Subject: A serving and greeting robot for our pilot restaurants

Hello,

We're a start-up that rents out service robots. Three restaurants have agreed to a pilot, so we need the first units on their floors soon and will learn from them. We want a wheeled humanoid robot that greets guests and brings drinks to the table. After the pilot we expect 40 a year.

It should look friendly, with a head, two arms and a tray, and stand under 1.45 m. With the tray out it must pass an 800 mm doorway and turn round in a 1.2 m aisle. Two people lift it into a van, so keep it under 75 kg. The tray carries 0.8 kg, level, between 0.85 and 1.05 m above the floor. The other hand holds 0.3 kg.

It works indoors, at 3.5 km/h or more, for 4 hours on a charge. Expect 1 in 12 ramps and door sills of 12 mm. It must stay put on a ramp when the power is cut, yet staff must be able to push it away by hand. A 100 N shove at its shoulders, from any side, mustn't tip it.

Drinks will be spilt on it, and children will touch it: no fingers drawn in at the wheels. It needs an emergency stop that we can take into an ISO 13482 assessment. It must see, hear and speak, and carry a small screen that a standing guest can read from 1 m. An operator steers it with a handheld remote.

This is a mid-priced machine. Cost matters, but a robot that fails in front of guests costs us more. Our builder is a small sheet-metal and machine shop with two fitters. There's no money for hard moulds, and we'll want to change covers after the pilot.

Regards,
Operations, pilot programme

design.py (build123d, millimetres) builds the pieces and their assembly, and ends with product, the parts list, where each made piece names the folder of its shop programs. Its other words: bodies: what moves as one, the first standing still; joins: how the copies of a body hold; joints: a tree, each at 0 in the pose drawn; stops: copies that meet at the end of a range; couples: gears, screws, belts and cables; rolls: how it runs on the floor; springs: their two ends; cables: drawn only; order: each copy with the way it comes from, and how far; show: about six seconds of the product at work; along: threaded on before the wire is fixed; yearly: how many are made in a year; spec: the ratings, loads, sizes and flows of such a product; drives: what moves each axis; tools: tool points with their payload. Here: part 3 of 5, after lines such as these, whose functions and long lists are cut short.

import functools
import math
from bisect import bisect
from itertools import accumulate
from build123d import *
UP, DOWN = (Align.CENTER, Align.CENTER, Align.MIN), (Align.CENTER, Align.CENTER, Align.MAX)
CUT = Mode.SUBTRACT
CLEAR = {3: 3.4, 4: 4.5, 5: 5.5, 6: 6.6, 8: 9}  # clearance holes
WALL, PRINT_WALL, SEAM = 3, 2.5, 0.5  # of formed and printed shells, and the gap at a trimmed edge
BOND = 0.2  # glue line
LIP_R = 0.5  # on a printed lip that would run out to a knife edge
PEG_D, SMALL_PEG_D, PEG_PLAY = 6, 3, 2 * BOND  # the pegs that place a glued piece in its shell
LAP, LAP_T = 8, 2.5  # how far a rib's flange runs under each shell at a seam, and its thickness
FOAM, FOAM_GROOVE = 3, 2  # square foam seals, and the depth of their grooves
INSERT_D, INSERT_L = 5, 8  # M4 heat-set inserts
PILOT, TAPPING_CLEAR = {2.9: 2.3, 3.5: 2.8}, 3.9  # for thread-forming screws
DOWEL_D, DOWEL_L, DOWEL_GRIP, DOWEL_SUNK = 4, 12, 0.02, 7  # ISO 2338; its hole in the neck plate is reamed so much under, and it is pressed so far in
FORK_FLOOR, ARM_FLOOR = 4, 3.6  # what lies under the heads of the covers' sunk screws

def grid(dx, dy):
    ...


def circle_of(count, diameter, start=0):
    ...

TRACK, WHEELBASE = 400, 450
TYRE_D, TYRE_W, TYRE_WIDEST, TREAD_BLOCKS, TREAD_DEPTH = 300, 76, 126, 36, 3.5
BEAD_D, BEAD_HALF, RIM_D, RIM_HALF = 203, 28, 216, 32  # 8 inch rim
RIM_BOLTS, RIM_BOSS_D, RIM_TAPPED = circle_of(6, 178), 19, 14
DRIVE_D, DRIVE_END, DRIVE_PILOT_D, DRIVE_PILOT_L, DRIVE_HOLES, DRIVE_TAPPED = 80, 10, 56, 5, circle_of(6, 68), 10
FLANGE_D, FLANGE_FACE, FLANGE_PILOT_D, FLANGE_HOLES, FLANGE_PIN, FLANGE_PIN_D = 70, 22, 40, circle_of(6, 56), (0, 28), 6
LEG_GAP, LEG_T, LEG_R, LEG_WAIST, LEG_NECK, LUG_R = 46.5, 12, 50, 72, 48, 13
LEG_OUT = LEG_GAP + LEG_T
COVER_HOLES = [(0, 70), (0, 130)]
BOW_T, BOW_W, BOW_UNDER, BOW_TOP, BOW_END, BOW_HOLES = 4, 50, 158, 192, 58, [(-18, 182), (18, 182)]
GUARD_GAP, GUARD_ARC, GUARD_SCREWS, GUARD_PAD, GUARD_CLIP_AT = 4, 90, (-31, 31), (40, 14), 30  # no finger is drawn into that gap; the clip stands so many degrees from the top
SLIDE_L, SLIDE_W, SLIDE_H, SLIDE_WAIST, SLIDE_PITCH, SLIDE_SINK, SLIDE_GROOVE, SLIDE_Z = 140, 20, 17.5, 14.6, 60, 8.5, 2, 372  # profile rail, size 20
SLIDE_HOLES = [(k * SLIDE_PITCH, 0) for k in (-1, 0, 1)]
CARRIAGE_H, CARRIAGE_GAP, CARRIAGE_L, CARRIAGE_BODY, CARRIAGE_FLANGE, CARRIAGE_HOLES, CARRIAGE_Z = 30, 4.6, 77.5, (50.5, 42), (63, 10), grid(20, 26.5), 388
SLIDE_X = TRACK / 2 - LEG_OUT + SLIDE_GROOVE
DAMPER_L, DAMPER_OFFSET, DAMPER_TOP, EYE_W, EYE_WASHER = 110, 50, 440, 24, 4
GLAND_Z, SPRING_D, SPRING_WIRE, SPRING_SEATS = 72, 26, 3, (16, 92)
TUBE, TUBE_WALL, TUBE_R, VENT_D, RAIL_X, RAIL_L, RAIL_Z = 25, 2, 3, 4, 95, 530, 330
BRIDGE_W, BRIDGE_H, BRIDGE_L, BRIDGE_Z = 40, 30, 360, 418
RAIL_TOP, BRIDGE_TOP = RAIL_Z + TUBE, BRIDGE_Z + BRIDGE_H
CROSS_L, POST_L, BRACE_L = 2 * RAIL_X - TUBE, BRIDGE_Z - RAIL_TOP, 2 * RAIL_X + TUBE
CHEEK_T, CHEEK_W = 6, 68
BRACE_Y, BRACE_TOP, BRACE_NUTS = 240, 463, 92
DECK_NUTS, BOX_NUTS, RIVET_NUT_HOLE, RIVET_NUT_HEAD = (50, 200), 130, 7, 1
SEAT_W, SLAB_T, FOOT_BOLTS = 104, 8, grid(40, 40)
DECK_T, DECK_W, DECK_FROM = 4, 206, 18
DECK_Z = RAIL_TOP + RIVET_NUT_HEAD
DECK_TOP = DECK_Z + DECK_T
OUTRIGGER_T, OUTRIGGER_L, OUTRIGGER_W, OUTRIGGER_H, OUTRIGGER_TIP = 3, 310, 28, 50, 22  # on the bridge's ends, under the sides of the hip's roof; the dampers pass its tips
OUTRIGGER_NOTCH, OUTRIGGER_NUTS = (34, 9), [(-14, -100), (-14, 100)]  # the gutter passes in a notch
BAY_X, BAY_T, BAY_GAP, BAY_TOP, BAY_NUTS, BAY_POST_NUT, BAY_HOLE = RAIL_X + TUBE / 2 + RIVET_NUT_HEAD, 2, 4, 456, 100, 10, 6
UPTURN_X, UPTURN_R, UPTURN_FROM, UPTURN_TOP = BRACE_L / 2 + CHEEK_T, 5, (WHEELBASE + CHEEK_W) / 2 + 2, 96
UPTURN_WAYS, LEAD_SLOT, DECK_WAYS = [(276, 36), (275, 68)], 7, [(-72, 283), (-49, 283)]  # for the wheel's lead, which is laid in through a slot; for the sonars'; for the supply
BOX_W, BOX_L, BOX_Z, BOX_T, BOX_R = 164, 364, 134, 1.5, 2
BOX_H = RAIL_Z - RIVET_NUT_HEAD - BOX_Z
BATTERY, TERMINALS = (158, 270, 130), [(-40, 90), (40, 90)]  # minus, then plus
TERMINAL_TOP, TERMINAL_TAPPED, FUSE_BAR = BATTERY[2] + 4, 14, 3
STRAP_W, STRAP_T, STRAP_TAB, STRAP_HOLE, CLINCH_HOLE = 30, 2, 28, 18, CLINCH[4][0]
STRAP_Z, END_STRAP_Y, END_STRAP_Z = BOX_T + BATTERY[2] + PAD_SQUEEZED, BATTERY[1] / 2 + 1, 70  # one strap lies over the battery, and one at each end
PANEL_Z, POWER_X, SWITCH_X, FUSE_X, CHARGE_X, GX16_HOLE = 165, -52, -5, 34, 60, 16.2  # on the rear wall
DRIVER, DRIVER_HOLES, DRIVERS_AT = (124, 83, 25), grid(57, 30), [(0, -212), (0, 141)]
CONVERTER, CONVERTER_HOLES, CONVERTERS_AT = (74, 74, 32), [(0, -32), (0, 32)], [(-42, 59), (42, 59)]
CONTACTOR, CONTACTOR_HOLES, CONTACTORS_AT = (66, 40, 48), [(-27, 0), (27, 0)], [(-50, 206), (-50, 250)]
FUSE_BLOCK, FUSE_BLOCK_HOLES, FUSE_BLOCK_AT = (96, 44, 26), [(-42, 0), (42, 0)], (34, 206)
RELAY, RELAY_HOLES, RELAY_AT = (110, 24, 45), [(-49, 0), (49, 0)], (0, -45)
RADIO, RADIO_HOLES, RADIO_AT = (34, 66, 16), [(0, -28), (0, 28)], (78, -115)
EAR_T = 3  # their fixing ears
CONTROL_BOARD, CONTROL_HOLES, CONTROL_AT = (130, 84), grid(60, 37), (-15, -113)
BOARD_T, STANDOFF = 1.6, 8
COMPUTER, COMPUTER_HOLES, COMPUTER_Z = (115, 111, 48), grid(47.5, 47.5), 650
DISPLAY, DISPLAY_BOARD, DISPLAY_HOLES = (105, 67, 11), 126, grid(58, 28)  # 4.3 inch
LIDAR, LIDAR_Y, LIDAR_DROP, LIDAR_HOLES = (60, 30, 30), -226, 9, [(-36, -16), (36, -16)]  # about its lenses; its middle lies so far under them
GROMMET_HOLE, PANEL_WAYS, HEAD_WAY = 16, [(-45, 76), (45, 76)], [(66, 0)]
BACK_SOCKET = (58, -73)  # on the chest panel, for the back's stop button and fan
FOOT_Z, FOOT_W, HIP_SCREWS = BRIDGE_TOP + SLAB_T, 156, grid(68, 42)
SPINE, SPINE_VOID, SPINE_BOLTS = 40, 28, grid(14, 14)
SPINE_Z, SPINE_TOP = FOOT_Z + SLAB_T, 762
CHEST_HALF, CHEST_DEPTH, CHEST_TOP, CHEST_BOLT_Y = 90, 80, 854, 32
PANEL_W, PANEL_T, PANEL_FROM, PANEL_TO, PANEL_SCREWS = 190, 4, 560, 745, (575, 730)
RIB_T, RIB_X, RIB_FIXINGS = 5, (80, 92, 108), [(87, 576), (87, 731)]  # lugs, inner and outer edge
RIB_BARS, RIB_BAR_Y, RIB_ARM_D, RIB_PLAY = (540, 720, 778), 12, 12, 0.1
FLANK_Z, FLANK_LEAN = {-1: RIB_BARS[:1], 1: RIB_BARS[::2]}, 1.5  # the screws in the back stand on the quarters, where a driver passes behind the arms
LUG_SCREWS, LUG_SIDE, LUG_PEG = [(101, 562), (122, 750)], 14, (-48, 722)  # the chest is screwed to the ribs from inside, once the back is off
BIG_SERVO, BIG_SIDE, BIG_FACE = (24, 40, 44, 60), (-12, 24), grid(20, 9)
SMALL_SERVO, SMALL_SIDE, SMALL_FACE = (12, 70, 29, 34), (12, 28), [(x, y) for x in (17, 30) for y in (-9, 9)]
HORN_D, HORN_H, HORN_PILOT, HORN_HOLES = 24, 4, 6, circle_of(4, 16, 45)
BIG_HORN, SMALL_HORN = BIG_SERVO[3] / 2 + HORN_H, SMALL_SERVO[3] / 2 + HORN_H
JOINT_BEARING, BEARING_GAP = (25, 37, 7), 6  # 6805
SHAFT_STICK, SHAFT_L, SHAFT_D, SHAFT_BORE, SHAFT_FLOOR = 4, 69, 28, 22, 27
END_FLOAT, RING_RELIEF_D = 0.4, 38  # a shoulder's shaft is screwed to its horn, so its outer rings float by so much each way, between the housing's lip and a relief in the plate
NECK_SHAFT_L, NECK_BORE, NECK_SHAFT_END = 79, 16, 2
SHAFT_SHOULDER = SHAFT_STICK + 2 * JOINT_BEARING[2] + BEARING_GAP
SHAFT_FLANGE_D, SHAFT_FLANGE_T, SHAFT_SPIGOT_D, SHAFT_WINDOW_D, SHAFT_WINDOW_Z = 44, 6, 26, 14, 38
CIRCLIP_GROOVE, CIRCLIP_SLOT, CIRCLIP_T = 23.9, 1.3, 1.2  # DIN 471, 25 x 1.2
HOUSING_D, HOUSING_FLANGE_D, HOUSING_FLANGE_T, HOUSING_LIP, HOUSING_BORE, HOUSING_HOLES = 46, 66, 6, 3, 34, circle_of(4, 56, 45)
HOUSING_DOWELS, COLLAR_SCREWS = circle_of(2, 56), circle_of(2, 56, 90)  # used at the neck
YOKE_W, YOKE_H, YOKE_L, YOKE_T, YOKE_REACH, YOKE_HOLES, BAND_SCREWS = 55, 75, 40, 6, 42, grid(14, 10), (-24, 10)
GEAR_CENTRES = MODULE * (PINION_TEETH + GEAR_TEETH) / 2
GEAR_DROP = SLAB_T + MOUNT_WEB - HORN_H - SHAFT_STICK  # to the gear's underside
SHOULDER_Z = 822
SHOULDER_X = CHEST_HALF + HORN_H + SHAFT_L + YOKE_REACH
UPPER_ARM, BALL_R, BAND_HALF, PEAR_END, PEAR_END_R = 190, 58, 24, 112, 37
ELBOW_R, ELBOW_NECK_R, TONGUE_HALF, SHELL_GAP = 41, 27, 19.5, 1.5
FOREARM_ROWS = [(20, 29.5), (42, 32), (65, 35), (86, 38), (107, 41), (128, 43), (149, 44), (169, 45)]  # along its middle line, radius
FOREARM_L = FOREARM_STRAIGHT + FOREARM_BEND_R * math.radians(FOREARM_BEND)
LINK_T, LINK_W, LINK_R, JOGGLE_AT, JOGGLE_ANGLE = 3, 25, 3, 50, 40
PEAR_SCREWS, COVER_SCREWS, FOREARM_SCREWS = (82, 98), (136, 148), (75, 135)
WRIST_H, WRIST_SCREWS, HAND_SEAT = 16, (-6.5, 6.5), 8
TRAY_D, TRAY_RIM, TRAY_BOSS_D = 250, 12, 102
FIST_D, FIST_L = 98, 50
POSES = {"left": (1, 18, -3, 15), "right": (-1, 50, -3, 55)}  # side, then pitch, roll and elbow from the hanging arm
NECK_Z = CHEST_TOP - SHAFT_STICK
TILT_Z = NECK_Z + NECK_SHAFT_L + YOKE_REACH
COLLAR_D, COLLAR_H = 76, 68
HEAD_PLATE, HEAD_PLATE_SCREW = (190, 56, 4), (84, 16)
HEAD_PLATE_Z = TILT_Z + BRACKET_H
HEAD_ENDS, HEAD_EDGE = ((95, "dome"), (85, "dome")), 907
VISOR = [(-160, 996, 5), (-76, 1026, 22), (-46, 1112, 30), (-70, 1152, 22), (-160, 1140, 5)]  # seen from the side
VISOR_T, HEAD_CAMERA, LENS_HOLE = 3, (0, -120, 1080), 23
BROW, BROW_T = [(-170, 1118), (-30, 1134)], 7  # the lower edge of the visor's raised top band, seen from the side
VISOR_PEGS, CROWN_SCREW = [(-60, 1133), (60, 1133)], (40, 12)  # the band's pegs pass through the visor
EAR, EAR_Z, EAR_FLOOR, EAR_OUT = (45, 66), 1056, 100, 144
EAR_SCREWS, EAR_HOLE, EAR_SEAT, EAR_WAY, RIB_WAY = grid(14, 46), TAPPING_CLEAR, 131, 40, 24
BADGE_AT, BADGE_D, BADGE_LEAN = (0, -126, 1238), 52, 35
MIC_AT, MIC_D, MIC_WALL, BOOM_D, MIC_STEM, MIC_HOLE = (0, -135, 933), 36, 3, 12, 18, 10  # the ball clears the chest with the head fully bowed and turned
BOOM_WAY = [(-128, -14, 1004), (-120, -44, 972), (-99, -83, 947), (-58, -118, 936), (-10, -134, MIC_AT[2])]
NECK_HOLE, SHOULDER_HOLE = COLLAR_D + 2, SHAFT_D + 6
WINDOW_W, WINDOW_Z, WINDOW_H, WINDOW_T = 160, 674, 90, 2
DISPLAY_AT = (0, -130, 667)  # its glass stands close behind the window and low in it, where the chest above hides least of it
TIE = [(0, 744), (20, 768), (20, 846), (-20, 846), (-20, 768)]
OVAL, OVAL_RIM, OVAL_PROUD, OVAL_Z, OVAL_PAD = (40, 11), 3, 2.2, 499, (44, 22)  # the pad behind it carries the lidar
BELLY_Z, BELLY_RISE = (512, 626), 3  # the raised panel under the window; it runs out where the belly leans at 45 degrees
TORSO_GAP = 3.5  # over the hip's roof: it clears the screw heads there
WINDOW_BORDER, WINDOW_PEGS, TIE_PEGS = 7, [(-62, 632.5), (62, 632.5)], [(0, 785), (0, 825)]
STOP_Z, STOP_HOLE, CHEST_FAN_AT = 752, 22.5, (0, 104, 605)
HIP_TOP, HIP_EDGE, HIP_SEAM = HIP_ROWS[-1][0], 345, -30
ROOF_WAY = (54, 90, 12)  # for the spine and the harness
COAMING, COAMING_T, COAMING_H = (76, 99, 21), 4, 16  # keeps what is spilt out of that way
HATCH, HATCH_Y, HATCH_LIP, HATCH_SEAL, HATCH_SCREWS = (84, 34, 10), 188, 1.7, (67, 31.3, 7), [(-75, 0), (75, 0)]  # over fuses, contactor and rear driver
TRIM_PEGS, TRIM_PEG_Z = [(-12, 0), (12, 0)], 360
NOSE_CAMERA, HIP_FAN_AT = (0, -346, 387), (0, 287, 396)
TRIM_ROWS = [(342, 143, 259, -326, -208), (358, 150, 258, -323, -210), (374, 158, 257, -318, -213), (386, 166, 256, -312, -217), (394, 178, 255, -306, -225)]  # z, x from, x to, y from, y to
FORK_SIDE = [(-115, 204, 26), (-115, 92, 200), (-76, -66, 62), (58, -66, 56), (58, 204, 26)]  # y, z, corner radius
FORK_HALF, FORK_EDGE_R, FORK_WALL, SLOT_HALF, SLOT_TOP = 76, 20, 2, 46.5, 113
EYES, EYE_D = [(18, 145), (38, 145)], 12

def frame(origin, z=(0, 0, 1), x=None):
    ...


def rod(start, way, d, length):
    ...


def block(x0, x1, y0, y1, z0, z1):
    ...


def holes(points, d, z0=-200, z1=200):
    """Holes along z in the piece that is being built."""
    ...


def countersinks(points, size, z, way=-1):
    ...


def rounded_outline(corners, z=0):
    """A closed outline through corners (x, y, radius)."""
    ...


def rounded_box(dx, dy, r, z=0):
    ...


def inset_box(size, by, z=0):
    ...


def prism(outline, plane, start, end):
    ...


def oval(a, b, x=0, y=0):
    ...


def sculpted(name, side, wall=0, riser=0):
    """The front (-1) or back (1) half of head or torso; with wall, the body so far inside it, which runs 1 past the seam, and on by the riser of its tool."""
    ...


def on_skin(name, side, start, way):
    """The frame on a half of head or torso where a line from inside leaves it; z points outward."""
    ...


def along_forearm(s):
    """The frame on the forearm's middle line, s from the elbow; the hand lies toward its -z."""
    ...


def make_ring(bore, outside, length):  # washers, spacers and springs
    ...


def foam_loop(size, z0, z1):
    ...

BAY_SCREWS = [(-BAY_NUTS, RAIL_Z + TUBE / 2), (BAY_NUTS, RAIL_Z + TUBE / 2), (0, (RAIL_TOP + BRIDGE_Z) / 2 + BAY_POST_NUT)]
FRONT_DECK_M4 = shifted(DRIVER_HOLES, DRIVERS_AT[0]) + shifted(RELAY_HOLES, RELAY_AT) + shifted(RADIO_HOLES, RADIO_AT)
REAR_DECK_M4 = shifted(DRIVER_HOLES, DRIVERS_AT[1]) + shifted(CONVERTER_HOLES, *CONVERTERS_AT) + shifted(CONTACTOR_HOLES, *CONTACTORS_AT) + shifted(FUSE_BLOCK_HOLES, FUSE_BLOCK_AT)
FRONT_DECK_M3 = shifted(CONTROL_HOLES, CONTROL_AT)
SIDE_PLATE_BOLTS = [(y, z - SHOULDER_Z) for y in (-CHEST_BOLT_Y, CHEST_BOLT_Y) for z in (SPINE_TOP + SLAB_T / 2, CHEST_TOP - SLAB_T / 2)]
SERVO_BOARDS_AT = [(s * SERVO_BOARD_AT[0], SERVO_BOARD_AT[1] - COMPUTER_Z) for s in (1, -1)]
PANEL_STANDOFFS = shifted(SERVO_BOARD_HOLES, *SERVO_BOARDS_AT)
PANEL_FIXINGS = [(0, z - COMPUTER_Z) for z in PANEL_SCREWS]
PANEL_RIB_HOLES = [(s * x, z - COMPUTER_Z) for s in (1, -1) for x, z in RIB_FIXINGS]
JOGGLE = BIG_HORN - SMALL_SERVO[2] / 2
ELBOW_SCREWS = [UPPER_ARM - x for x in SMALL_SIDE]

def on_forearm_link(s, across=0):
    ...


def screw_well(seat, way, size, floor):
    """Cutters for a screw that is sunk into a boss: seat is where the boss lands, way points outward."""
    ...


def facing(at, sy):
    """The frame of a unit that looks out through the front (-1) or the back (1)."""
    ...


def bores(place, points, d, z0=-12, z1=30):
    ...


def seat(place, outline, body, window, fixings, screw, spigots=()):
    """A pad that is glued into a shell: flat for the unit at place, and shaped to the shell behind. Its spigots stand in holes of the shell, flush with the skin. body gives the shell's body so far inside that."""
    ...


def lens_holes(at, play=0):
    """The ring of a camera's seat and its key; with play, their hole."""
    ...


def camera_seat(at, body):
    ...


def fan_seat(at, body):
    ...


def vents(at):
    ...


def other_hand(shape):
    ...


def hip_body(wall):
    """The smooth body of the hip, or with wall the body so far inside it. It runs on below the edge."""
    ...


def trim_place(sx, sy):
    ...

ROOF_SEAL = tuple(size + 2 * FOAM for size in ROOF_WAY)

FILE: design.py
def make_coaming():  # it stands on the hip's roof at z = 0
    with BuildPart() as coaming:
        add(prism(rounded_box(*COAMING), Plane.XY, 0, COAMING_T))
        add(prism(inset_box(ROOF_WAY, -PRINT_WALL), Plane.XY, 0, COAMING_H))
        add([prism(rounded_box(*ROOF_WAY), Plane.XY, 0, COAMING_H), foam_loop(ROOF_SEAL, 0, FOAM_GROOVE)], mode=CUT)
        holes(HIP_SCREWS, CLEAR[4])
    return coaming.part


def make_hatch_frame():  # glued under the roof, with its lip in the opening; the lid lies on z = 0
    with BuildPart() as rim:
        add(prism(inset_box(HATCH, -4.5), Plane.XY, -5, -BOND))
        add(prism(inset_box(HATCH, BOND), Plane.XY, -1, WALL))
        add([rod((x, y, -1), (0, 0, -1), 11, INSERT_L + 3) for x, y in HATCH_SCREWS])
        add([prism(inset_box(HATCH, HATCH_LIP), Plane.XY, 0, WALL), prism(inset_box(HATCH_SEAL, FOAM + 1.3), Plane.XY, -5, 0), foam_loop(HATCH_SEAL, -FOAM_GROOVE, 0)], mode=CUT)
        holes(HATCH_SCREWS, INSERT_D, -INSERT_L - 2, 0)
    return rim.part


def make_hatch_lid():
    with BuildPart() as lid:
        extrude(Face(inset_box(HATCH, HATCH_LIP + 0.4)), WALL, dir=(0, 0, 1))
        holes(HATCH_SCREWS, CLEAR[4])
    return lid.part


def make_hip_fan_seat():
    return fan_seat(HIP_FAN_AT, hip_body)


@functools.cache
def make_corner_trim_a():
    with BuildPart() as trim:
        add(Solid.make_loft([rounded_outline([(x0, y0, 10), (x1, y0, 52), (x1, y1, 6), (x0, y1, 10)], z) for z, x0, x1, y0, y1 in TRIM_ROWS]))
        add(hip_body(0).moved(Pos(BOND / 2, -BOND / 2, 0)), mode=CUT)
        add(bores(trim_place(1, -1), TRIM_PEGS, PEG_D, 1, 10))
    return trim.part


def make_corner_trim_b():
    return other_hand(make_corner_trim_a())


FLANKS = {(sx, side, z): on_skin("torso", side, (0, 0, z), Vector(sx * FLANK_LEAN, side, 0)) for side in (1, -1) for sx in (1, -1) for z in FLANK_Z[side]}
LUG_PEGS = [frame(on_skin("torso", -1, (0, *LUG_PEG), Vector(sx, 0, 0)).position, (sx, 0, 0)) for sx in (1, -1)]
SCREEN, LIDAR_AT = facing(DISPLAY_AT, -1), facing((0, LIDAR_Y, OVAL_Z), -1)
STOP_AT = on_skin("torso", 1, (0, 0, STOP_Z), Vector(0, 1, 0)).position
CROWN = {(sx, side): on_skin("head", side, (sx * CROWN_SCREW[0], side * CROWN_SCREW[1], HEAD_PLATE_Z), Vector(0, 0, 1)) for sx in (1, -1) for side in (-1, 1)}


def peg_places(name, points):
    """Frames on the front of head or torso at points (x, z); z points straight ahead."""
    return [facing(on_skin(name, -1, (x, 0, z), Vector(0, -1, 0)).position, -1) for x, z in points]


def pegs(places, d=PEG_D):
    return [place * rod((0, 0, -2.2), (0, 0, 1), d, 4) for place in places]


def peg_holes(places, d=PEG_D):
    return [hole for place in places for hole in bores(place, [(0, 0)], d + PEG_PLAY, -8, 4)]


def seam_flange(name, outline):
    """A strip inside the left seam of head or torso, on which both shells lie; outline is its side view."""
    reach = max(abs(v.X) for v in outline.vertices())
    half = (sculpted(name, 1, WALL + BOND) & block(1, 200, 0, reach + 1, 0, 1400)).cut(sculpted(name, 1, WALL + BOND + LAP_T))
    return half.fuse(half.mirror(Plane.XZ)) & prism(outline, Plane.YZ, 0, 200)


def insert_bosses(places, rooms):
    """In the rib that is being built: a boss under each screw of a shell, shaped to the room in that shell."""
    add([boss & room for place, room in zip(places, rooms) for boss in bores(place, [(0, 0)], 11, -WALL - 11, 0)])
    add([hole for place in places for hole in bores(place, [(0, 0)], INSERT_D, -WALL - INSERT_L - 3, 0)], mode=CUT)


def formed_body(name, side, wall=0, riser=0, under=0):
    """A half of head or torso, or with wall the room in it, with the belly's raised panel; on the tool that panel is so much under size all round."""
    body = sculpted(name, side, wall, riser)
    if (name, side) != ("torso", -1):
        return body
    low, high = BELLY_Z
    outline = inset_box((WINDOW_W / 2, (high - low) / 2, 10), wall + under).translate((0, (low + high) / 2))
    panel = sculpted(name, side, wall).moved(Pos(0, -BELLY_RISE, -BELLY_RISE)) & prism(outline, Plane.XZ, 60, 300)
    return body.fuse(panel if wall else panel.solid().fillet(WALL, panel.faces().sort_by(Axis.Y)[0].edges()))


def trimmed_half(name, side, edge, cutters):
    """A half of head or torso, trimmed at its lower edge."""
    with BuildPart() as half:
        add(formed_body(name, side) & block(-200, 200, side * SEAM / 2, side * 400, edge, 1400))
        add(formed_body(name, side, WALL), mode=CUT)
        add(cutters, mode=CUT)
    return half.part


def torso_half(side, cutters):
    ways = [rod((0, 0, CHEST_TOP - 10), (0, 0, 1), NECK_HOLE, 40), rod((-200, 0, SHOULDER_Z), (1, 0, 0), SHOULDER_HOLE, 400)]
    screws = [hole for key, place in FLANKS.items() if key[1] == side for hole in bores(place, [(0, 0)], CLEAR[4], -6, 2)]
    return trimmed_half("torso", side, HIP_TOP + TORSO_GAP, ways + screws + cutters)


def window_outline(inset):
    w, h, foot_r = WINDOW_W / 2 - inset, WINDOW_H / 2 - inset, min(inset, 6)
    return rounded_outline([(-w, WINDOW_Z - h, foot_r), (w, WINDOW_Z - h, foot_r), (w, WINDOW_Z + h, 34 - inset), (-w, WINDOW_Z + h, 34 - inset)])


def oval_outline(inset):
    return inset_box((*OVAL, OVAL[1] - 0.5), inset).translate((0, OVAL_Z))


def chest_openings():  # for the display, behind its window, and for the lidar's bezel
    return window_outline(WINDOW_BORDER), oval_outline(-BOND)


def make_chest_shell():
    located = peg_holes(peg_places("torso", WINDOW_PEGS), SMALL_PEG_D) + peg_holes(peg_places("torso", TIE_PEGS)) + peg_holes(LUG_PEGS, SMALL_PEG_D)
    return torso_half(-1, [prism(outline, Plane.XZ, 100, 320) for outline in chest_openings()] + located)


def make_back_shell():
    return torso_half(1, bores(facing(STOP_AT, 1), [(0, 0)], STOP_HOLE) + vents(CHEST_FAN_AT))


RIB_FACE = -SPINE / 2 - PANEL_T


@functools.cache
def make_chest_rib_a():  # lies on the chest panel, and carries chest and back along the left seam
    face, (lug, inner, outer), (low, high) = RIB_FACE, RIB_X, (z for _, z in RIB_FIXINGS)
    (x0, z0), (x1, z1), (x2, z2) = bars = [(round(on_skin("torso", -1, (0, -RIB_BAR_Y, z), Vector(1, 0, 0)).position.X) - 8, z) for z in RIB_BARS]
    seats, room = [FLANKS[1, 1, z] for z in FLANK_Z[1]], sculpted("torso", 1, WALL + RIB_PLAY)
    web = [(lug, low - 12), (x0 - 12, z0 - 9), (x0, z0 - 9), (x0, z0 + 9), (outer, low), (outer, z1 - 40), (x1, z1 - 9), (x2, z2 + 9), (x2 - 14, z2 + 9), (outer, high + 10), (lug, high + 10), (lug, high - 10),
           (inner, high - 16), (inner, low + 16), (lug, low + 10)]
    foot, gap = HIP_TOP + 2 * LAP, SHOULDER_HOLE / 2 + 1
    flange = [(-LAP, foot), (LAP, foot), (LAP, SHOULDER_Z - gap), (-gap, SHOULDER_Z - gap), (-gap, SHOULDER_Z + gap), (LAP, SHOULDER_Z + gap), (LAP, NECK_Z + 30), (-LAP, NECK_Z + 30),
              (-LAP, SHOULDER_Z + gap + 16), (-gap - LAP, SHOULDER_Z + gap + 4), (-gap - LAP, SHOULDER_Z - gap - 4), (-LAP, SHOULDER_Z - gap - 16)]  # it passes in front of the shoulder's shaft
    with BuildPart() as rib:
        add(prism(Wire.make_polygon(web), Plane.XZ, -face, RIB_T - face))
        add([block(x - 11, x - 1, face - 1, RIB_BAR_Y + 8, z - 8, z + 8) for x, z in bars])
        add([block(x - 2, 200, 0, LAP - 1, z - 7, z + 7) & sculpted("torso", 1, WALL + 1) for x, z in bars])
        add(seam_flange("torso", Wire.make_polygon(flange)).cut(rod((0, 0, CHEST_TOP - 10), (0, 0, 1), NECK_HOLE + 4, 40)))
        for (x, z), place in zip(bars[::2], seats):  # arms to the back's screws
            start = Vector(x - 8, RIB_BAR_Y + 4, z)
            way = (place * Pos(0, 0, -WALL - 8)).position - start
            add(rod(start, way, RIB_ARM_D, way.length))
        insert_bosses(seats, [room] * len(seats))
        add([rod((x, 0, z), (0, -1, 0), CLEAR[4], 40) for x, z in RIB_FIXINGS + LUG_SCREWS], mode=CUT)
    return rib.part


def make_chest_rib_b():
    return other_hand(make_chest_rib_a())


LUG_FACE = RIB_FACE - RIB_T


@functools.cache
def make_chest_lug_a():  # glued and screwed into the chest's left flank; its two blocks lie on the rib
    screw, (peg_y, _), half, (low, high) = FLANKS[1, -1, FLANK_Z[-1][0]], LUG_PEG, LUG_SIDE / 2, (z for _, z in LUG_SCREWS)
    front, foot, room = screw.position.Y - 10, screw.position.Z - 10, sculpted("torso", -1, WALL + BOND)
    strip = rounded_outline([(LUG_FACE - 1, foot, 0), (LUG_FACE - 1, high + LAP + 2, 0), (peg_y - LAP, high + LAP + 2, 4), (peg_y - LAP, low + 30, 20), (front, low, 10), (front, foot, 6)])
    with BuildPart() as lug:
        add((room & prism(strip, Plane.YZ, 60, 200)).cut(sculpted("torso", -1, WALL + BOND + LAP_T)))
        add([block(x - half, 200, LUG_FACE - LUG_SIDE, LUG_FACE, z - half, z + half) & sculpted("torso", -1, WALL + 1) for x, z in LUG_SCREWS])
        add(LUG_PEGS[0] * rod((0, 0, -WALL - 1.5), (0, 0, 1), SMALL_PEG_D, WALL + 1.2))
        insert_bosses([screw], [sculpted("torso", -1, WALL + RIB_PLAY)])
        add([rod((x, LUG_FACE, z), (0, -1, 0), INSERT_D, INSERT_L + 2) for x, z in LUG_SCREWS], mode=CUT)
    return lug.part


def make_chest_lug_b():
    return other_hand(make_chest_lug_a())

def make_display_seat():  # its two pins pass through the chest, and place the window too
    side, (top, foot) = DISPLAY[0] / 2 + 0.5, (WINDOW_Z + WINDOW_H / 2 - WINDOW_BORDER - DISPLAY_AT[2], -DISPLAY[1] / 2 - 0.5)
    opening = rounded_outline([(-side, foot, 0), (side, foot, 0), (side, top, 10), (-side, top, 10)])
    outline = rounded_box(DISPLAY_BOARD / 2 + 3, (top - foot) / 2 + 10, 6).translate((0, (top + foot) / 2))
    with BuildPart() as pad:
        add(seat(SCREEN, outline, functools.partial(sculpted, "torso", -1), opening, DISPLAY_HOLES, 2.9))
        add([hole for place in peg_places("torso", WINDOW_PEGS) for hole in bores(place, [(0, 0)], SMALL_PEG_D + BOND, WINDOW_T - DOWEL_L, 0)], mode=CUT)
    return pad.part


def make_chest_fan_seat():
    return fan_seat(CHEST_FAN_AT, functools.partial(sculpted, "torso", 1))


def skin_patch(name, region, spigots=()):
    """What of region lies in front of a shell, with a glue line between them, and the spigots that place it."""
    with BuildPart() as patch:
        add(region)
        add(sculpted(name, -1).moved(Pos(0, -BOND, 0)), mode=CUT)
        if spigots:
            add(spigots)
    return patch.part


def formed_pane(name, region, thickness, peg_points, peg_d):
    """Sheet of even thickness that lies on the front of head or torso, with holes for the pegs that place it."""
    with BuildPart() as sheet:
        add(sculpted(name, -1, -BOND - thickness) & region)
        add(sculpted(name, -1, -BOND), mode=CUT)
        add([hole for place in peg_places(name, peg_points) for hole in bores(place, [(0, 0)], peg_d + PEG_PLAY, -8, 12)], mode=CUT)
    return sheet.part


def make_chest_window():
    return formed_pane("torso", prism(window_outline(0), Plane.XZ, 60, 260), WINDOW_T, WINDOW_PEGS, SMALL_PEG_D)


def make_lidar_window():  # an open bezel, put through the chest from inside; the lidar is screwed to its pad, so that the two stay in line
    half, deep = OVAL_PAD
    with BuildPart() as bezel:
        add(sculpted("torso", -1, -OVAL_PROUD) & prism(oval_outline(0), Plane.XZ, -LIDAR_Y, 320))
        add(sculpted("torso", -1, WALL + BOND) & LIDAR_AT * prism(rounded_outline([(-half, -deep, 4), (half, -deep, 4), (half, 2, 2), (-half, 2, 2)]), Plane.XY, 0, 80))
        add([prism(oval_outline(OVAL_RIM), Plane.XZ, 150, 320), *bores(LIDAR_AT, LIDAR_HOLES, PILOT[2.9], 0, 10)], mode=CUT)
        front = next(face for face in bezel.faces() if face.inner_wires() and face.geom_type != GeomType.PLANE)
        fillet(front.edges(), LIP_R)
    return bezel.part


def make_tie():
    return skin_patch("torso", sculpted("torso", -1, -3) & prism(Wire.make_polygon(TIE), Plane.XZ, 150, 260), pegs(peg_places("torso", TIE_PEGS)))


def make_neck_collar():  # a trim on screws of its own; its ledge clears the housing's screws
    with BuildPart() as collar:
        Cylinder(COLLAR_D / 2, COLLAR_H, align=UP)
        holes([(0, 0)], COLLAR_D - 2 * WALL, HOUSING_FLANGE_T + WALL, COLLAR_H)
        holes([(0, 0)], HOUSING_FLANGE_D + 0.6, 0, HOUSING_FLANGE_T)
        holes([(0, 0)], HOUSING_D + 1)
        holes(HOUSING_HOLES, 11)
        holes(COLLAR_SCREWS, CLEAR[3])
        add(block(-16, 16, 20, 40, 0, 4), mode=CUT)
    return collar.part


def ear_place(sx):
    return frame((sx * EAR_FLOOR, 0, EAR_Z), (sx, 0, 0), (0, sx, 0))


MIC_WAY = on_skin("head", -1, (0, 0, MIC_AT[2] - 1), Vector(0, -1, 0))
BADGE = Pos(BADGE_AT) * Rot(90 - BADGE_LEAN, 0, 0)
BADGE_PEG = on_skin("head", -1, (BADGE * Pos(0, 0, -60)).position, Plane(BADGE).z_dir)


def head_half(side, cutters):
    """Face and skull come off one tool, and are held by the screws of the ear cups and two each at the crown."""
    screws = [hole for ear in map(ear_place, (1, -1)) for x, y in EAR_SCREWS if (ear * Pos(x, y)).position.Y * side > 0 for hole in bores(ear, [(x, y)], EAR_HOLE, 0, 40)]
    screws += [hole for key, place in CROWN.items() if key[1] == side for hole in bores(place, [(0, 0)], CLEAR[4], -6, 2)]
    return trimmed_half("head", side, HEAD_EDGE, [rod((-200, 0, EAR_Z), (1, 0, 0), EAR_WAY, 400), *screws, *cutters])


def make_face_shell():
    return head_half(-1, lens_holes(HEAD_CAMERA, PEG_PLAY) + bores(MIC_WAY, [(0, 0)], MIC_HOLE) + peg_holes([BADGE_PEG, *peg_places("head", VISOR_PEGS)]))


def make_skull_shell():
    return head_half(1, [])


def beside_ear(wall):
    """Both halves of the head, so far inside its skin, in the frame of an ear."""
    return [ear_place(1).inverse() * sculpted("head", side, wall) for side in (-1, 1)]


def make_head_rib():  # in the frame of an ear: hangs on the head plate, takes the ear's screws, and runs under the seam up to the crown
    shelf, half, (x, y), to_ear = HEAD_PLATE_Z - EAR_Z, HEAD_PLATE[1] / 2, HEAD_PLATE_SCREW, ear_place(1).inverse()
    flange = Wire.make_polygon([(-LAP, HEAD_EDGE + LAP), (LAP, HEAD_EDGE + LAP), (LAP, 1300), (-LAP, 1300)])
    with BuildPart() as rib:
        add(prism(rounded_box(half, 54, 8), Plane.XY, 1 - RIB_T, 1))
        add([rod((*p, -1), (0, 0, 1), 10, 40) & beside_ear(WALL + RIB_PLAY)[p[0] > 0] for p in EAR_SCREWS])
        add(block(-half, half, shelf - 12, shelf, x - EAR_FLOOR - 8, -1))
        add(to_ear * seam_flange("head", flange))
        for ends in ((-38, -54), (38, 54)):  # webs to the flange
            tops = [(v, (to_ear * on_skin("head", 1, (0, 1, EAR_Z + v), Vector(1, 0, 0))).position.Z - WALL - 1.5) for v in ends]
            add(prism(Wire.make_polygon([(ends[1], -1), (ends[0], -1), *tops]), Plane.YZ, -2, 2))
        insert_bosses([to_ear * CROWN[1, side] for side in (-1, 1)], beside_ear(WALL + RIB_PLAY))
        holes([(0, 0)], RIB_WAY, -10, 2)
        holes([(0, 0)], EAR_WAY, 2, 40)
        holes(EAR_SCREWS, PILOT[3.5])
        add([rod((s * y, shelf, x - EAR_FLOOR), (0, -1, 0), INSERT_D, INSERT_L + 2) for s in (-1, 1)], mode=CUT)
    return rib.part


def make_head_camera_seat():
    return camera_seat(HEAD_CAMERA, functools.partial(sculpted, "head", -1))


def make_badge():  # the round boss on the forehead
    with BuildPart() as badge:
        add(rod((0, 0, -22), (0, 0, 1), BADGE_D, 22))
        fillet(badge.edges().group_by(Axis.Z)[-1], 6)
        add(make_ring(24, 28, 2).moved(Pos(0, 0, -1)), mode=CUT)
    return skin_patch("head", BADGE * badge.part, pegs([BADGE_PEG]))


def make_visor():
    return formed_pane("head", prism(rounded_outline(VISOR), Plane.YZ, -200, 200), VISOR_T, VISOR_PEGS, PEG_D)


def make_visor_band():  # the raised top band; its pegs place the visor on the face
    above = prism(Wire.make_polygon([*BROW, *((y, 1200) for y, _ in BROW[::-1])]), Plane.YZ, -200, 200) & prism(rounded_outline(VISOR), Plane.YZ, -200, 200)
    with BuildPart() as band:
        add(sculpted("head", -1, -BROW_T) & above)
        add(sculpted("head", -1, -VISOR_T - 2 * BOND), mode=CUT)
        add([place * rod((0, 0, -2.2), (0, 0, 1), PEG_D, VISOR_T + 4.7) for place in peg_places("head", VISOR_PEGS)])
    return band.part


def ear_body(wall):
    with BuildPart() as body:
        add(prism(oval(EAR[0] - wall, EAR[1] - wall), Plane.XY, -wall, EAR_OUT - EAR_FLOOR - wall))
        fillet(body.edges().group_by(Axis.Z)[-1], 14 - wall)
    return body.part


def make_ear_cup():
    with BuildPart() as cup:
        add(ear_body(0))
        add(ear_body(PRINT_WALL).cut(*(rod((x, y, -5), (0, 0, 1), 11, 60) for x, y in EAR_SCREWS)), mode=CUT)
        for half in beside_ear(0):
            add(half.moved(Pos(0, 0, RIB_PLAY)), mode=CUT)
        holes(EAR_SCREWS, EAR_HOLE)
        holes(EAR_SCREWS, 7.4, EAR_SEAT - EAR_FLOOR, 60)
        holes([(0, 0), *circle_of(6, 14), *circle_of(12, 28)], 3)  # grille
    return cup.part


def make_microphone_boom():
    x, y, z = MIC_AT
    way = Edge.make_spline([Vector(p) for p in BOOM_WAY])
    with BuildPart() as boom:
        add(Solid.sweep(Face(Wire.make_circle(BOOM_D / 2, Plane(way @ 0, z_dir=way % 0))), way))
        with Locations(MIC_AT):
            Sphere(MIC_D / 2, rotation=(90, 0, 0))
        add(skin_patch("head", rod(MIC_AT, (0, 1, 0), MIC_STEM, 70)))
        add([rod((x, y - MIC_D / 2 + MIC_WALL, z), (0, 1, 0), 9.9, 80), rod(MIC_AT, (0, -1, 0), 2, MIC_D)], mode=CUT)  # the capsule's seat and its sound hole
        add(ear_place(-1) * prism(oval(EAR[0] + BOND, EAR[1] + BOND), Plane.XY, 0, 60), mode=CUT)
    return boom.part


def ball(r, at=(0, 0, 0), poles=(0, 1, 0)):
    return Solid.make_sphere(r, Plane(at, z_dir=poles, x_dir=(0, 0, -1)))


BAND_SEATS = [(x, 0, YOKE_W / 2) for x in BAND_SCREWS]
PEAR_SEATS, SLEEVE_SEATS = ([(0, SMALL_SERVO[2] / 2 + LINK_T, -s) for s in places] for places in (PEAR_SCREWS, COVER_SCREWS))
HAND_SCREWS = [(0, y) for y in WRIST_SCREWS]


def make_shoulder_band():  # the upper half of the ball's middle slice
    with BuildPart() as band:
        add(ball(BALL_R) & block(-70, 70, -BAND_HALF, BAND_HALF, BOND, 70))
        add(ball(BALL_R - PRINT_WALL).cut(*(rod(p, (0, 0, 1), 10, 50) for p in BAND_SEATS)), mode=CUT)
        add(rod((0, 0, 0), (-1, 0, 0), SHAFT_D + 2, 70), mode=CUT)
        add([cutter for p in BAND_SEATS for cutter in screw_well(p, (0, 0, 1), 3, ARM_FLOOR)], mode=CUT)
    return band.part


def pear_section(wall):
    with BuildSketch(Plane.XZ) as sketch:
        with BuildLine():
            arc = CenterArc((0, 0), BALL_R - wall, 90, -114)
            neck = Spline(arc @ 1, (PEAR_END_R - wall, -PEAR_END - wall), tangents=(arc % 1, (-0.1, -1)))
            Polyline(neck @ 1, (0, -PEAR_END - wall), (0, BALL_R - wall))
        make_face()
    return sketch.sketch.face()


def back_half(face):
    """Half a turn of a section, on the side of +y."""
    return Solid.revolve(face, 180, Axis.Z)


def whole_turn(face):
    return Solid.revolve(face, 360, Axis.Z).rotate(Axis.Z, -90)


def make_shoulder_shell():  # half of the white upper arm, with one cheek of the ball
    with BuildPart() as shell:
        add(back_half(pear_section(0)))
        add(whole_turn(pear_section(PRINT_WALL)).cut(*(rod(p, (0, 1, 0), 11, 40) for p in PEAR_SEATS)), mode=CUT)
        add(rod((0, -1, 0), (0, 1, 0), 2 * (BALL_R + SHELL_GAP), BAND_HALF + SHELL_GAP + 1), mode=CUT)
        lips = shell.edges(Select.LAST).filter_by(GeomType.BSPLINE).filter_by_position(Axis.Y, 1, BAND_HALF).sort_by(Axis.X)
        fillet([lips[0], lips[-1]], LIP_R)
        add([cutter for p in PEAR_SEATS for cutter in screw_well(p, (0, 1, 0), 3, ARM_FLOOR)], mode=CUT)
    return shell.part


def sleeve_section(wall):
    neck = -UPPER_ARM + math.sqrt(ELBOW_R ** 2 - ELBOW_NECK_R ** 2) - 0.4 * wall
    with BuildSketch(Plane.XZ) as sketch:
        with BuildLine():
            start = (math.sqrt((ELBOW_R - wall) ** 2 - (neck + UPPER_ARM) ** 2), neck)
            top = -PEAR_END - BOND + wall
            ThreePointArc(start, (ELBOW_R - wall, -UPPER_ARM), (0, wall - UPPER_ARM - ELBOW_R))
            Polyline((0, wall - UPPER_ARM - ELBOW_R), (0, top), (PEAR_END_R - 1 - wall, top))
            Spline((PEAR_END_R - 1 - wall, top), (PEAR_END_R - 4.5 - wall, -PEAR_END - 25), start)
        make_face()
    return sketch.sketch.face()


def make_elbow_cover():  # half of the black sleeve, with the tongue that fills the elbow
    cheeks = [ball(ELBOW_R + SHELL_GAP, (0, 0, -UPPER_ARM), (1, 0, 0)) & block(s * TONGUE_HALF, s * 60, -60, 60, -300, 0) for s in (-1, 1)]
    cheek_r = math.sqrt(ELBOW_R ** 2 - TONGUE_HALF ** 2) + SHELL_GAP / 2
    with BuildPart() as cover:
        add(back_half(sleeve_section(0)))
        add(whole_turn(sleeve_section(PRINT_WALL)).cut(*(rod(p, (0, 1, 0), 10, 40) for p in SLEEVE_SEATS)), mode=CUT)
        add(cheeks, mode=CUT)
        add([rod((s * TONGUE_HALF, 0, -UPPER_ARM), (s, 0, 0), 2 * cheek_r, 40) for s in (-1, 1)], mode=CUT)
        add([cutter for p in SLEEVE_SEATS for cutter in screw_well(p, (0, 1, 0), 3, ARM_FLOOR)], mode=CUT)
    return cover.part


def forearm_body(wall):
    rows = [*FOREARM_ROWS[:-1], (FOREARM_ROWS[-1][0] + wall, FOREARM_ROWS[-1][1])]
    tube = Solid.make_loft([Wire.make_circle(r - wall, Plane(along_forearm(s) * Rot(0, 0, 180))) for s, r in rows])
    return tube.fuse(ball(ELBOW_R - wall, poles=(1, 0, 0)).rotate(Axis.X, 180))


def forearm_seats(side):
    return [(side * (SMALL_HORN + LINK_T), *on_forearm_link(s)) for s in FOREARM_SCREWS]


@functools.cache
def make_forearm_shell_a():
    with BuildPart() as shell:
        add(forearm_body(0) & block(BOND / 2, 60, -150, 60, -220, 60))
        add(forearm_body(PRINT_WALL).cut(*(rod(p, (1, 0, 0), 11, 40) for p in forearm_seats(1))), mode=CUT)
        add(rod((-1, 0, 0), (1, 0, 0), 2 * (ELBOW_R + SHELL_GAP), TONGUE_HALF + SHELL_GAP + 1), mode=CUT)
        add([cutter for p in forearm_seats(1) for cutter in screw_well(p, (1, 0, 0), 3, ARM_FLOOR)], mode=CUT)
    return shell.part


def make_forearm_shell_b():
    return other_hand(make_forearm_shell_a())


def make_tray():  # it stands on the wrist at z = 0
    r, boss = TRAY_D / 2, TRAY_BOSS_D / 2
    with BuildPart() as tray:
        with BuildSketch(Plane.XZ):
            with BuildLine():
                Polyline((r - 14, HAND_SEAT), (0, HAND_SEAT), (0, 0), (boss - 5, 0), (boss - 5, -5), (boss - 1, -5), (boss + 3, HAND_SEAT - WALL), (r - 14, HAND_SEAT - WALL))
                rim = HAND_SEAT - WALL + TRAY_RIM
                RadiusArc((r - 14, HAND_SEAT - WALL), (r, rim), -14.2)
                Line((r, rim), (r - WALL, rim))
                RadiusArc((r - WALL, rim), (r - 14, HAND_SEAT), 11.2)
            make_face()
        revolve(axis=Axis.Z)
        add(make_ring(30, TRAY_BOSS_D - 14, HAND_SEAT - WALL), mode=CUT)
        holes(HAND_SCREWS, CLEAR[4])
        countersinks(HAND_SCREWS, 4, HAND_SEAT)
    return tray.part


def fist_body(wall):
    with BuildPart() as body:
        with Locations((0, 0, -wall)):
            Cylinder(FIST_D / 2 - wall, FIST_L, align=UP)
        fillet(body.edges().group_by(Axis.Z)[-1], 28 - wall)
    return body.part


def make_fist():  # it stands on the wrist at z = 0
    with BuildPart() as fist:
        add(fist_body(0))
        with BuildPart() as thumb:
            add(rod((0, -FIST_D / 2 - 11, 16), (0, 1, 0), 24, 18))
            fillet(thumb.edges().filter_by(GeomType.CIRCLE).sort_by(Axis.Y)[0], 6)
        add(fist_body(WALL + 1).cut(rod((0, 0, -10), (0, 0, 1), 27, 80)), mode=CUT)
        add([Rot(0, 0, 45) * block(x - 1.2, x + 1.2, -60, 60, 20, 60).cut(fist_body(1.5)) for x in (-24, 0, 24)], mode=CUT)  # between the fingers
        holes(HAND_SCREWS, CLEAR[4])
        holes(HAND_SCREWS, 8.5, HAND_SEAT, 60)
    return fist.part


# ======== Where each copy sits ========

HERE, FLIP, TURN = Location(), Rot(180, 0, 0), Rot(0, 0, 180)
SIDES = (1, -1)  # left, right
CORNERS = {"front left": (1, -1), "front right": (-1, -1), "rear right": (-1, 1), "rear left": (1, 1)}


def across(x, y, z, s=1):
    """A frame whose z runs across the robot, toward side s, and whose y points up."""
    return frame((x, y, z), (s, 0, 0), (0, s, 0))


def spots(places, points=((0, 0),), z=0, turn=HERE):
    return [place * Pos(x, y, z) * turn for place in places for x, y in points]


def stacked(places, *heights):
    return [place * Pos(0, 0, z) for place in places for z in heights]


def well_screws(places, seats, way, floor):
    return [place * frame(Vector(seat) + Vector(way) * floor, way) for place in places for seat in seats]


AXLES = [across(sx * TRACK / 2, sy * WHEELBASE / 2, TYRE_D / 2, sx) for sx, sy in CORNERS.values()]
SLIDES, CARRIAGES = ([frame((sx * SLIDE_X, sy * WHEELBASE / 2, z), (-sx, 0, 0), (0, 0, 1)) for sx, sy in CORNERS.values()] for z in (SLIDE_Z, CARRIAGE_Z))
BOWS = [frame(axle.position, x=(sx, 0, 0)) for axle, (sx, _) in zip(AXLES, CORNERS.values())]
UPPER_EYES, LOWER_EYES = ([across(sx * (TRACK / 2 - LEG_OUT - EYE_W / 2), sy * (WHEELBASE / 2 - DAMPER_OFFSET), z, sx) for sx, sy in CORNERS.values()] for z in (DAMPER_TOP, DAMPER_TOP - DAMPER_L))
DAMPERS = [frame(eye.position, (0, 0, -1), (1, 0, 0)) for eye in UPPER_EYES]
COVERS_A, COVERS_B = ([turn * Pos(s * TRACK / 2, -WHEELBASE / 2, TYRE_D / 2) for turn in (HERE, TURN)] for s in SIDES)
DECK, BOX, BOX_REAR = Pos(0, 0, DECK_TOP), Pos(0, 0, BOX_Z), facing((0, BOX_L / 2, BOX_Z + PANEL_Z), 1)
STRAPS = [BOX * Pos(0, 0, STRAP_Z)] + [BOX * frame((0, s * END_STRAP_Y, END_STRAP_Z), (0, s, 0), (1, 0, 0)) for s in (-1, 1)]
STRAP_ENDS = [strap * across(s * BOX_W / 2, 0, STRAP_HOLE, s) for strap in STRAPS for s in SIDES]
MINUS, PLUS = spots([BOX], TERMINALS, BOX_T + TERMINAL_TOP)
DECK_FIXINGS = [(s * RAIL_X, sy * y) for sy in (-1, 1) for s in SIDES for y in DECK_NUTS]
BRACE_FIXINGS, HATCH_AT = [(s * BRACE_NUTS, sy * BRACE_Y) for sy in (-1, 1) for s in SIDES], Pos(0, HATCH_Y, SPINE_Z)
PANEL = facing((0, -SPINE / 2, COMPUTER_Z), -1)
CAMERAS, FANS = [facing(p, -1) for p in (NOSE_CAMERA, HEAD_CAMERA)], [facing(p, 1) for p in (HIP_FAN_AT, CHEST_FAN_AT)]
STOP = facing(STOP_AT, 1)
OUTRIGGERS = [turn * Pos(BRIDGE_L / 2, 0, SPINE_Z) for turn in (HERE, TURN)]
BAY_WALLS = [across(s * BAY_X, 0, 0, s) for s in SIDES]
BACK_FLANKS, CHEST_FLANKS = ([place for key, place in FLANKS.items() if key[1] == side] for side in (1, -1))
LUG_SEATS = [facing((s * x, LUG_FACE, z), 1) for s in SIDES for x, z in LUG_SCREWS]
EARS = [ear_place(s) for s in SIDES]

# Left shoulder, right shoulder and neck share one housing, yoke and servo.
CARTRIDGES = [across(s * (CHEST_HALF + HORN_H), 0, SHOULDER_Z, s) for s in SIDES] + [Pos(0, 0, NECK_Z)]
SHAFTS = [place * Rot(0, 0, -s * pitch) for place, (s, pitch, _, _) in zip(CARTRIDGES, POSES.values())] + CARTRIDGES[2:]
BEARING_SEATS = stacked(SHAFTS[:2], -END_FLOAT) + SHAFTS[2:]
SHAFT_ENDS = stacked(SHAFTS[:2], SHAFT_L) + stacked(SHAFTS[2:], NECK_SHAFT_L)
YOKE_AXES = stacked(SHAFT_ENDS, YOKE_REACH)
YOKE_SERVOS = [place * frame((0, 0, 0), (-1, 0, 0), (0, 0, 1)) for place in YOKE_AXES]
PITCH_SERVOS = [place * frame((0, 0, -BIG_HORN), x=(-s, 0, 0)) for place, s in zip(CARTRIDGES, SIDES)]  # their tails point forward
ARMS = [Pos(s * SHOULDER_X, 0, SHOULDER_Z) * Rot(-pitch, 0, 0) * Rot(0, -s * roll, 0) for s, pitch, roll, _ in POSES.values()]
UPPER_ARMS = [ARMS[0], ARMS[1] * TURN]  # the right one is the left one, turned round
FOREARMS = [arm * Pos(0, 0, -UPPER_ARM) * Rot(-pose[3], 0, 0) for arm, pose in zip(ARMS, POSES.values())]
WRISTS = [forearm * along_forearm(FOREARM_L) for forearm in FOREARMS]
HANDS = [wrist * Rot(0, 180, 0) for wrist in WRISTS]
ELBOW_SERVOS = [arm * frame((0, 0, -UPPER_ARM), (1, 0, 0), (0, 0, 1)) for arm in UPPER_ARMS]
PAN_SERVO = frame((0, GEAR_CENTRES, NECK_Z - GEAR_DROP - SMALL_HORN), x=(0, 1, 0))
PINION = Pos(0, GEAR_CENTRES, NECK_Z - GEAR_DROP)
PAN_MOUNT = Pos(0, GEAR_CENTRES, CHEST_TOP - SLAB_T)
# The faces that carry the links: first on the horn, then on the idler hub.
LINK_FACES = [arm * frame((0, s * BIG_HORN, 0), (0, s, 0), (0, 0, -1)) for arm in UPPER_ARMS for s in (-1, 1)]
TILT_FACES = [frame((s * BIG_HORN, 0, TILT_Z), (s, 0, 0), (0, 0, 1)) for s in (-1, 1)]
ELBOW_FACES = [forearm * across(way * s * SMALL_HORN, 0, 0, way * s) for forearm, s in zip(FOREARMS, SIDES) for way in (1, -1)]
BANDS = [place * frame((0, 0, 0), (0, s, 0), (0, 0, 1)) for place in YOKE_AXES[:2] for s in (1, -1)]
ARM_HALVES = [arm * turn for arm in UPPER_ARMS for turn in (HERE, TURN)]
HEAD_PLATE_TOP = Pos(0, 0, HEAD_PLATE_Z + HEAD_PLATE[2])

AT = {
    "Rail": [frame((s * RAIL_X, 0, RAIL_Z + TUBE / 2), x=(0, s, 0)) for s in SIDES],
    "Cross tube": [Pos(0, s * WHEELBASE / 2, RAIL_Z + TUBE / 2) for s in SIDES],
    "Post": [frame((s * RAIL_X, 0, (RAIL_TOP + BRIDGE_Z) / 2), (s, 0, 0), (0, 0, 1)) for s in SIDES],
    "Bridge": [Pos(0, 0, BRIDGE_Z + BRIDGE_H / 2)],
    "Cheek": [across(sx * (BRACE_L + CHEEK_T) / 2, sy * WHEELBASE / 2, CARRIAGE_Z, sy) * Pos(0, 0, -CHEEK_T / 2) for sx, sy in CORNERS.values()],
    "Brace": [Pos(0, sy * BRACE_Y, BRACE_TOP - TUBE / 2) for sy in (-1, 1)],
    "Spine seat": [Pos(0, 0, BRIDGE_TOP)],
    "Outrigger": OUTRIGGERS,
    "Outrigger nut": spots(OUTRIGGERS, OUTRIGGER_NUTS, -OUTRIGGER_T, FLIP),
    "Outrigger screw": spots(OUTRIGGERS, OUTRIGGER_NUTS, WALL),
    "Bay wall": BAY_WALLS,
    "Bay wall screw": spots(BAY_WALLS, BAY_SCREWS, BAY_T),
    "Rivet nut": spots([HERE], DECK_FIXINGS, RAIL_TOP) + spots([HERE], grid(RAIL_X, BOX_NUTS), RAIL_Z, FLIP) + spots([HERE], BRACE_FIXINGS, BRACE_TOP) + spots(BAY_WALLS, BAY_SCREWS, -RIVET_NUT_HEAD),
    "Inner leg": spots(AXLES, z=-LEG_GAP, turn=Rot(0, 180, 0)),
    "Slide rail": SLIDES,
    "Slide screw": spots(SLIDES, SLIDE_HOLES, SLIDE_H - SLIDE_SINK),
    "Slide carriage": CARRIAGES,
    "Carriage screw": spots(CARRIAGES, CARRIAGE_HOLES, CARRIAGE_H + CHEEK_T),
    "Fork bow": BOWS,
    "Bow screw": spots(AXLES, BOW_HOLES, BOW_T - LEG_GAP),
    "Wheel guard": AXLES,
    "Guard screw": spots(BOWS, [(x, 0) for x in GUARD_SCREWS], BOW_UNDER + BOW_T),
    "Damper body": DAMPERS,
    "Damper rod": DAMPERS,
    "Damper spring": stacked(DAMPERS, SPRING_SEATS[0]),
    "Damper washer": stacked(UPPER_EYES, -EYE_W / 2 - EYE_WASHER),
    "Upper damper bolt": spots(UPPER_EYES, z=-EYE_W / 2 - EYE_WASHER - CHEEK_T, turn=FLIP),
    "Lower damper bolt": spots(LOWER_EYES, z=-EYE_W / 2, turn=FLIP),
    "Damper nut": stacked(UPPER_EYES, EYE_W / 2),
    "Tyre": AXLES,
    "Inner rim": AXLES,
    "Outer rim": AXLES,
    "Rim screw": spots(AXLES, RIM_BOLTS, RIM_HALF),
    "Wheel motor": AXLES,
    "Wheel motor shaft": AXLES,
    "Brake knob": AXLES,
    "Motor screw": spots(AXLES, DRIVE_HOLES, -LEG_OUT, FLIP),
    "Wheel screw": spots(AXLES, FLANGE_HOLES, RIM_HALF),
    "Fork fairing A": COVERS_A,
    "Fork fairing B": COVERS_B,
    "Hub cover A": COVERS_A,
    "Hub cover B": COVERS_B,
    "Fork cover screw": [screw for axle in AXLES for s in (1, -1) for screw in well_screws([axle], [(*p, s * LEG_OUT) for p in COVER_HOLES], (0, 0, s), FORK_FLOOR)],
    "Twin sonar": [cover * facing((s * (EYES[0][0] + EYES[1][0]) / 2, FORK_SIDE[0][0] + FORK_WALL, EYES[0][1]), -1) for pair in zip(COVERS_A, COVERS_B) for cover, s in zip(pair, SIDES)],
    "Front deck": [Pos(0, 0, DECK_Z)],
    "Rear deck": [Pos(0, 0, DECK_Z)],
    "Deck screw": spots([DECK], DECK_FIXINGS),
    "Wheel lead grommet": [across(sx * (UPTURN_X - DECK_T), sy * UPTURN_WAYS[0][0], DECK_Z + UPTURN_WAYS[0][1], sx) for sx, sy in CORNERS.values()],
    "Bay grommet": [across(sx * (UPTURN_X - DECK_T), sy * UPTURN_WAYS[1][0], DECK_Z + UPTURN_WAYS[1][1], sx) for sx, sy in CORNERS.values()] + spots([HERE], DECK_WAYS, DECK_Z),
    "Motor driver": spots([DECK], DRIVERS_AT, turn=TURN),
    "Safety relay": spots([DECK], [RELAY_AT]),
    "Radio": spots([DECK], [RADIO_AT]),
    "Servo converter": spots([DECK], CONVERTERS_AT[:1]),
    "Logic converter": spots([DECK], CONVERTERS_AT[1:]),
    "Contactor": spots([DECK], CONTACTORS_AT),
    "Fuse block": spots([DECK], [FUSE_BLOCK_AT]),
    "Unit screw": spots([DECK], FRONT_DECK_M4 + REAR_DECK_M4, EAR_T),
    "Control board": spots([DECK], [CONTROL_AT], STANDOFF),
    "Servo board": spots([PANEL], SERVO_BOARDS_AT, -STANDOFF, Rot(0, 180, 0)),
    "Board standoff": spots([DECK], FRONT_DECK_M3) + spots([PANEL], PANEL_STANDOFFS, 0, FLIP),
    "Board screw": spots([DECK], FRONT_DECK_M3, STANDOFF + BOARD_T) + spots([PANEL], PANEL_STANDOFFS, -STANDOFF - BOARD_T, FLIP),
    "Box wrap": [BOX],
    "Box side": [BOX * turn * Pos(BOX_W / 2 - BOX_T, 0) for turn in (HERE, TURN)],
    "Box screw": spots([BOX], grid(RAIL_X, BOX_NUTS), BOX_H - BOX_T, FLIP),
    "Battery": [BOX * Pos(0, 0, BOX_T)],
    "Terminal fuse": [PLUS * Rot(0, 0, 90)],
    "Terminal screw": [MINUS, PLUS * Pos(0, 0, FUSE_BAR)],
    "Battery strap": STRAPS,

    "Battery pad": STRAPS[:1],
    "Strap nut": spots(STRAP_ENDS, z=-BOX_T - STRAP_T, turn=FLIP),
    "Strap screw": STRAP_ENDS,
    "Main switch": spots([BOX_REAR], [(-SWITCH_X, 0)]),
    "Power socket": spots([BOX_REAR], [(-POWER_X, 0)]),
    "Power socket nut": spots([BOX_REAR], [(-POWER_X, 0)], -BOX_T, FLIP),
    "Power plug": spots([BOX_REAR], [(-POWER_X, 0)]),
    "Charge fuse": spots([BOX_REAR], [(-FUSE_X, 0)]),
    "Charge fuse nut": spots([BOX_REAR], [(-FUSE_X, 0)], -BOX_T, FLIP),
    "Charge socket": spots([BOX_REAR], [(-CHARGE_X, 0)]),
    "Charge cap": spots([BOX_REAR], [(-CHARGE_X, 0)]),
    "Socket nut": spots([BOX_REAR], [(-CHARGE_X, 0)], -BOX_T, FLIP) + spots([PANEL], [BACK_SOCKET], PANEL_T),
    "Switch nut": spots([BOX_REAR], [(-SWITCH_X, 0)], -BOX_T, FLIP) + spots([STOP], z=-WALL, turn=FLIP),
    "Spine foot": [Pos(0, 0, FOOT_Z)],
    "Foot bolt": spots([HERE], FOOT_BOLTS, SPINE_Z),
    "Spine": [Pos(0, 0, SPINE_Z)],
    "Lower spine screw": spots([HERE], SPINE_BOLTS, FOOT_Z, FLIP),
    "Upper spine screw": spots([HERE], SPINE_BOLTS, SPINE_TOP + SLAB_T),
    "Chest floor": [Pos(0, 0, SPINE_TOP)],
    "Shoulder plate": stacked(CARTRIDGES[:2], -HORN_H),
    "Neck plate": [Pos(0, 0, CHEST_TOP - SLAB_T)],
    "Chest frame screw": spots(CARTRIDGES[:2], SIDE_PLATE_BOLTS, SLAB_T - HORN_H),
    "Chest panel": [PANEL],
    "Panel screw": spots([PANEL], PANEL_FIXINGS, PANEL_T),
    "Grommet": spots([PANEL], PANEL_WAYS) + spots([HERE], HEAD_WAY, HEAD_PLATE_Z),
    "Back socket": spots([PANEL], [BACK_SOCKET], 0, FLIP),
    "Back plug": spots([PANEL], [BACK_SOCKET], 0, FLIP),
    "Chest rib A": [HERE],
    "Chest rib B": [HERE],
    "Rib screw": spots([PANEL], PANEL_RIB_HOLES, PANEL_T + RIB_T),
    "Computer": stacked([PANEL], PANEL_T),
    "Computer screw": spots([PANEL], COMPUTER_HOLES, 0, FLIP),
    "Joint housing": CARTRIDGES,
    "Housing screw": spots(CARTRIDGES, HOUSING_HOLES, SHAFT_STICK + HOUSING_FLANGE_T),
    "Joint bearing outer": stacked(BEARING_SEATS, SHAFT_STICK, SHAFT_SHOULDER - JOINT_BEARING[2]),
    "Bearing spacer": stacked(BEARING_SEATS, SHAFT_STICK + JOINT_BEARING[2]),
    "Inner spacer": stacked(BEARING_SEATS, SHAFT_STICK + JOINT_BEARING[2]),
    "Joint shaft": SHAFTS[:2],
    "Neck shaft": SHAFTS[2:],
    "Circlip": stacked(BEARING_SEATS, SHAFT_STICK - CIRCLIP_T),
    "Shaft end bush": stacked(SHAFT_ENDS, 2),
    "Shaft side bush": [shaft * frame((0, -SHAFT_D / 2, SHAFT_WINDOW_Z), (0, -1, 0)) for shaft in SHAFTS[:2]],
    "Yoke": SHAFT_ENDS,
    "Yoke screw": spots(SHAFT_ENDS, YOKE_HOLES, YOKE_T),
    "Large servo": YOKE_SERVOS + PITCH_SERVOS,
    "Large servo horn": (LINK_FACES + TILT_FACES)[::2] + SHAFTS[:2],
    "Pitch servo screw": spots(CARTRIDGES[:2], BIG_FACE, SLAB_T - HORN_H),
    "Horn screw": spots(SHAFTS[:2], HORN_HOLES, SHAFT_FLOOR),
    "Yoke servo screw": [place * frame((0, s * YOKE_W / 2, z), (0, s, 0)) for place in YOKE_AXES for s in (1, -1) for z in BIG_SIDE],
    "Small servo": ELBOW_SERVOS + [PAN_SERVO],
    "Small servo horn": ELBOW_FACES[::2] + [PINION],
    "Idler hub": (LINK_FACES + TILT_FACES + ELBOW_FACES)[1::2],
    "Idler bearing outer": stacked(YOKE_SERVOS, HORN_H - BIG_HORN) + stacked(ELBOW_SERVOS, HORN_H - SMALL_HORN),
    "Upper link": LINK_FACES,
    "Link screw": spots(LINK_FACES + TILT_FACES + ELBOW_FACES, HORN_HOLES, LINK_T),
    "Elbow servo screw": spots(LINK_FACES, [(x, 0) for x in ELBOW_SCREWS], LINK_T - JOGGLE),
    "Forearm link": [forearm * across(way * s * (SMALL_HORN + LINK_T / 2) - LINK_T / 2, 0, 0) for forearm, s in zip(FOREARMS, SIDES) for way in (1, -1)],
    "Wrist block": WRISTS,
    "Wrist screw": [wrist * across(s * (SMALL_HORN + LINK_T), y, WRIST_H / 2, s) for wrist in WRISTS for s in SIDES for y in WRIST_SCREWS],
    "Shoulder band": BANDS,
    "Band screw": well_screws(BANDS, BAND_SEATS, (0, 0, 1), ARM_FLOOR),
    "Shoulder shell": ARM_HALVES,
    "Elbow cover": ARM_HALVES,
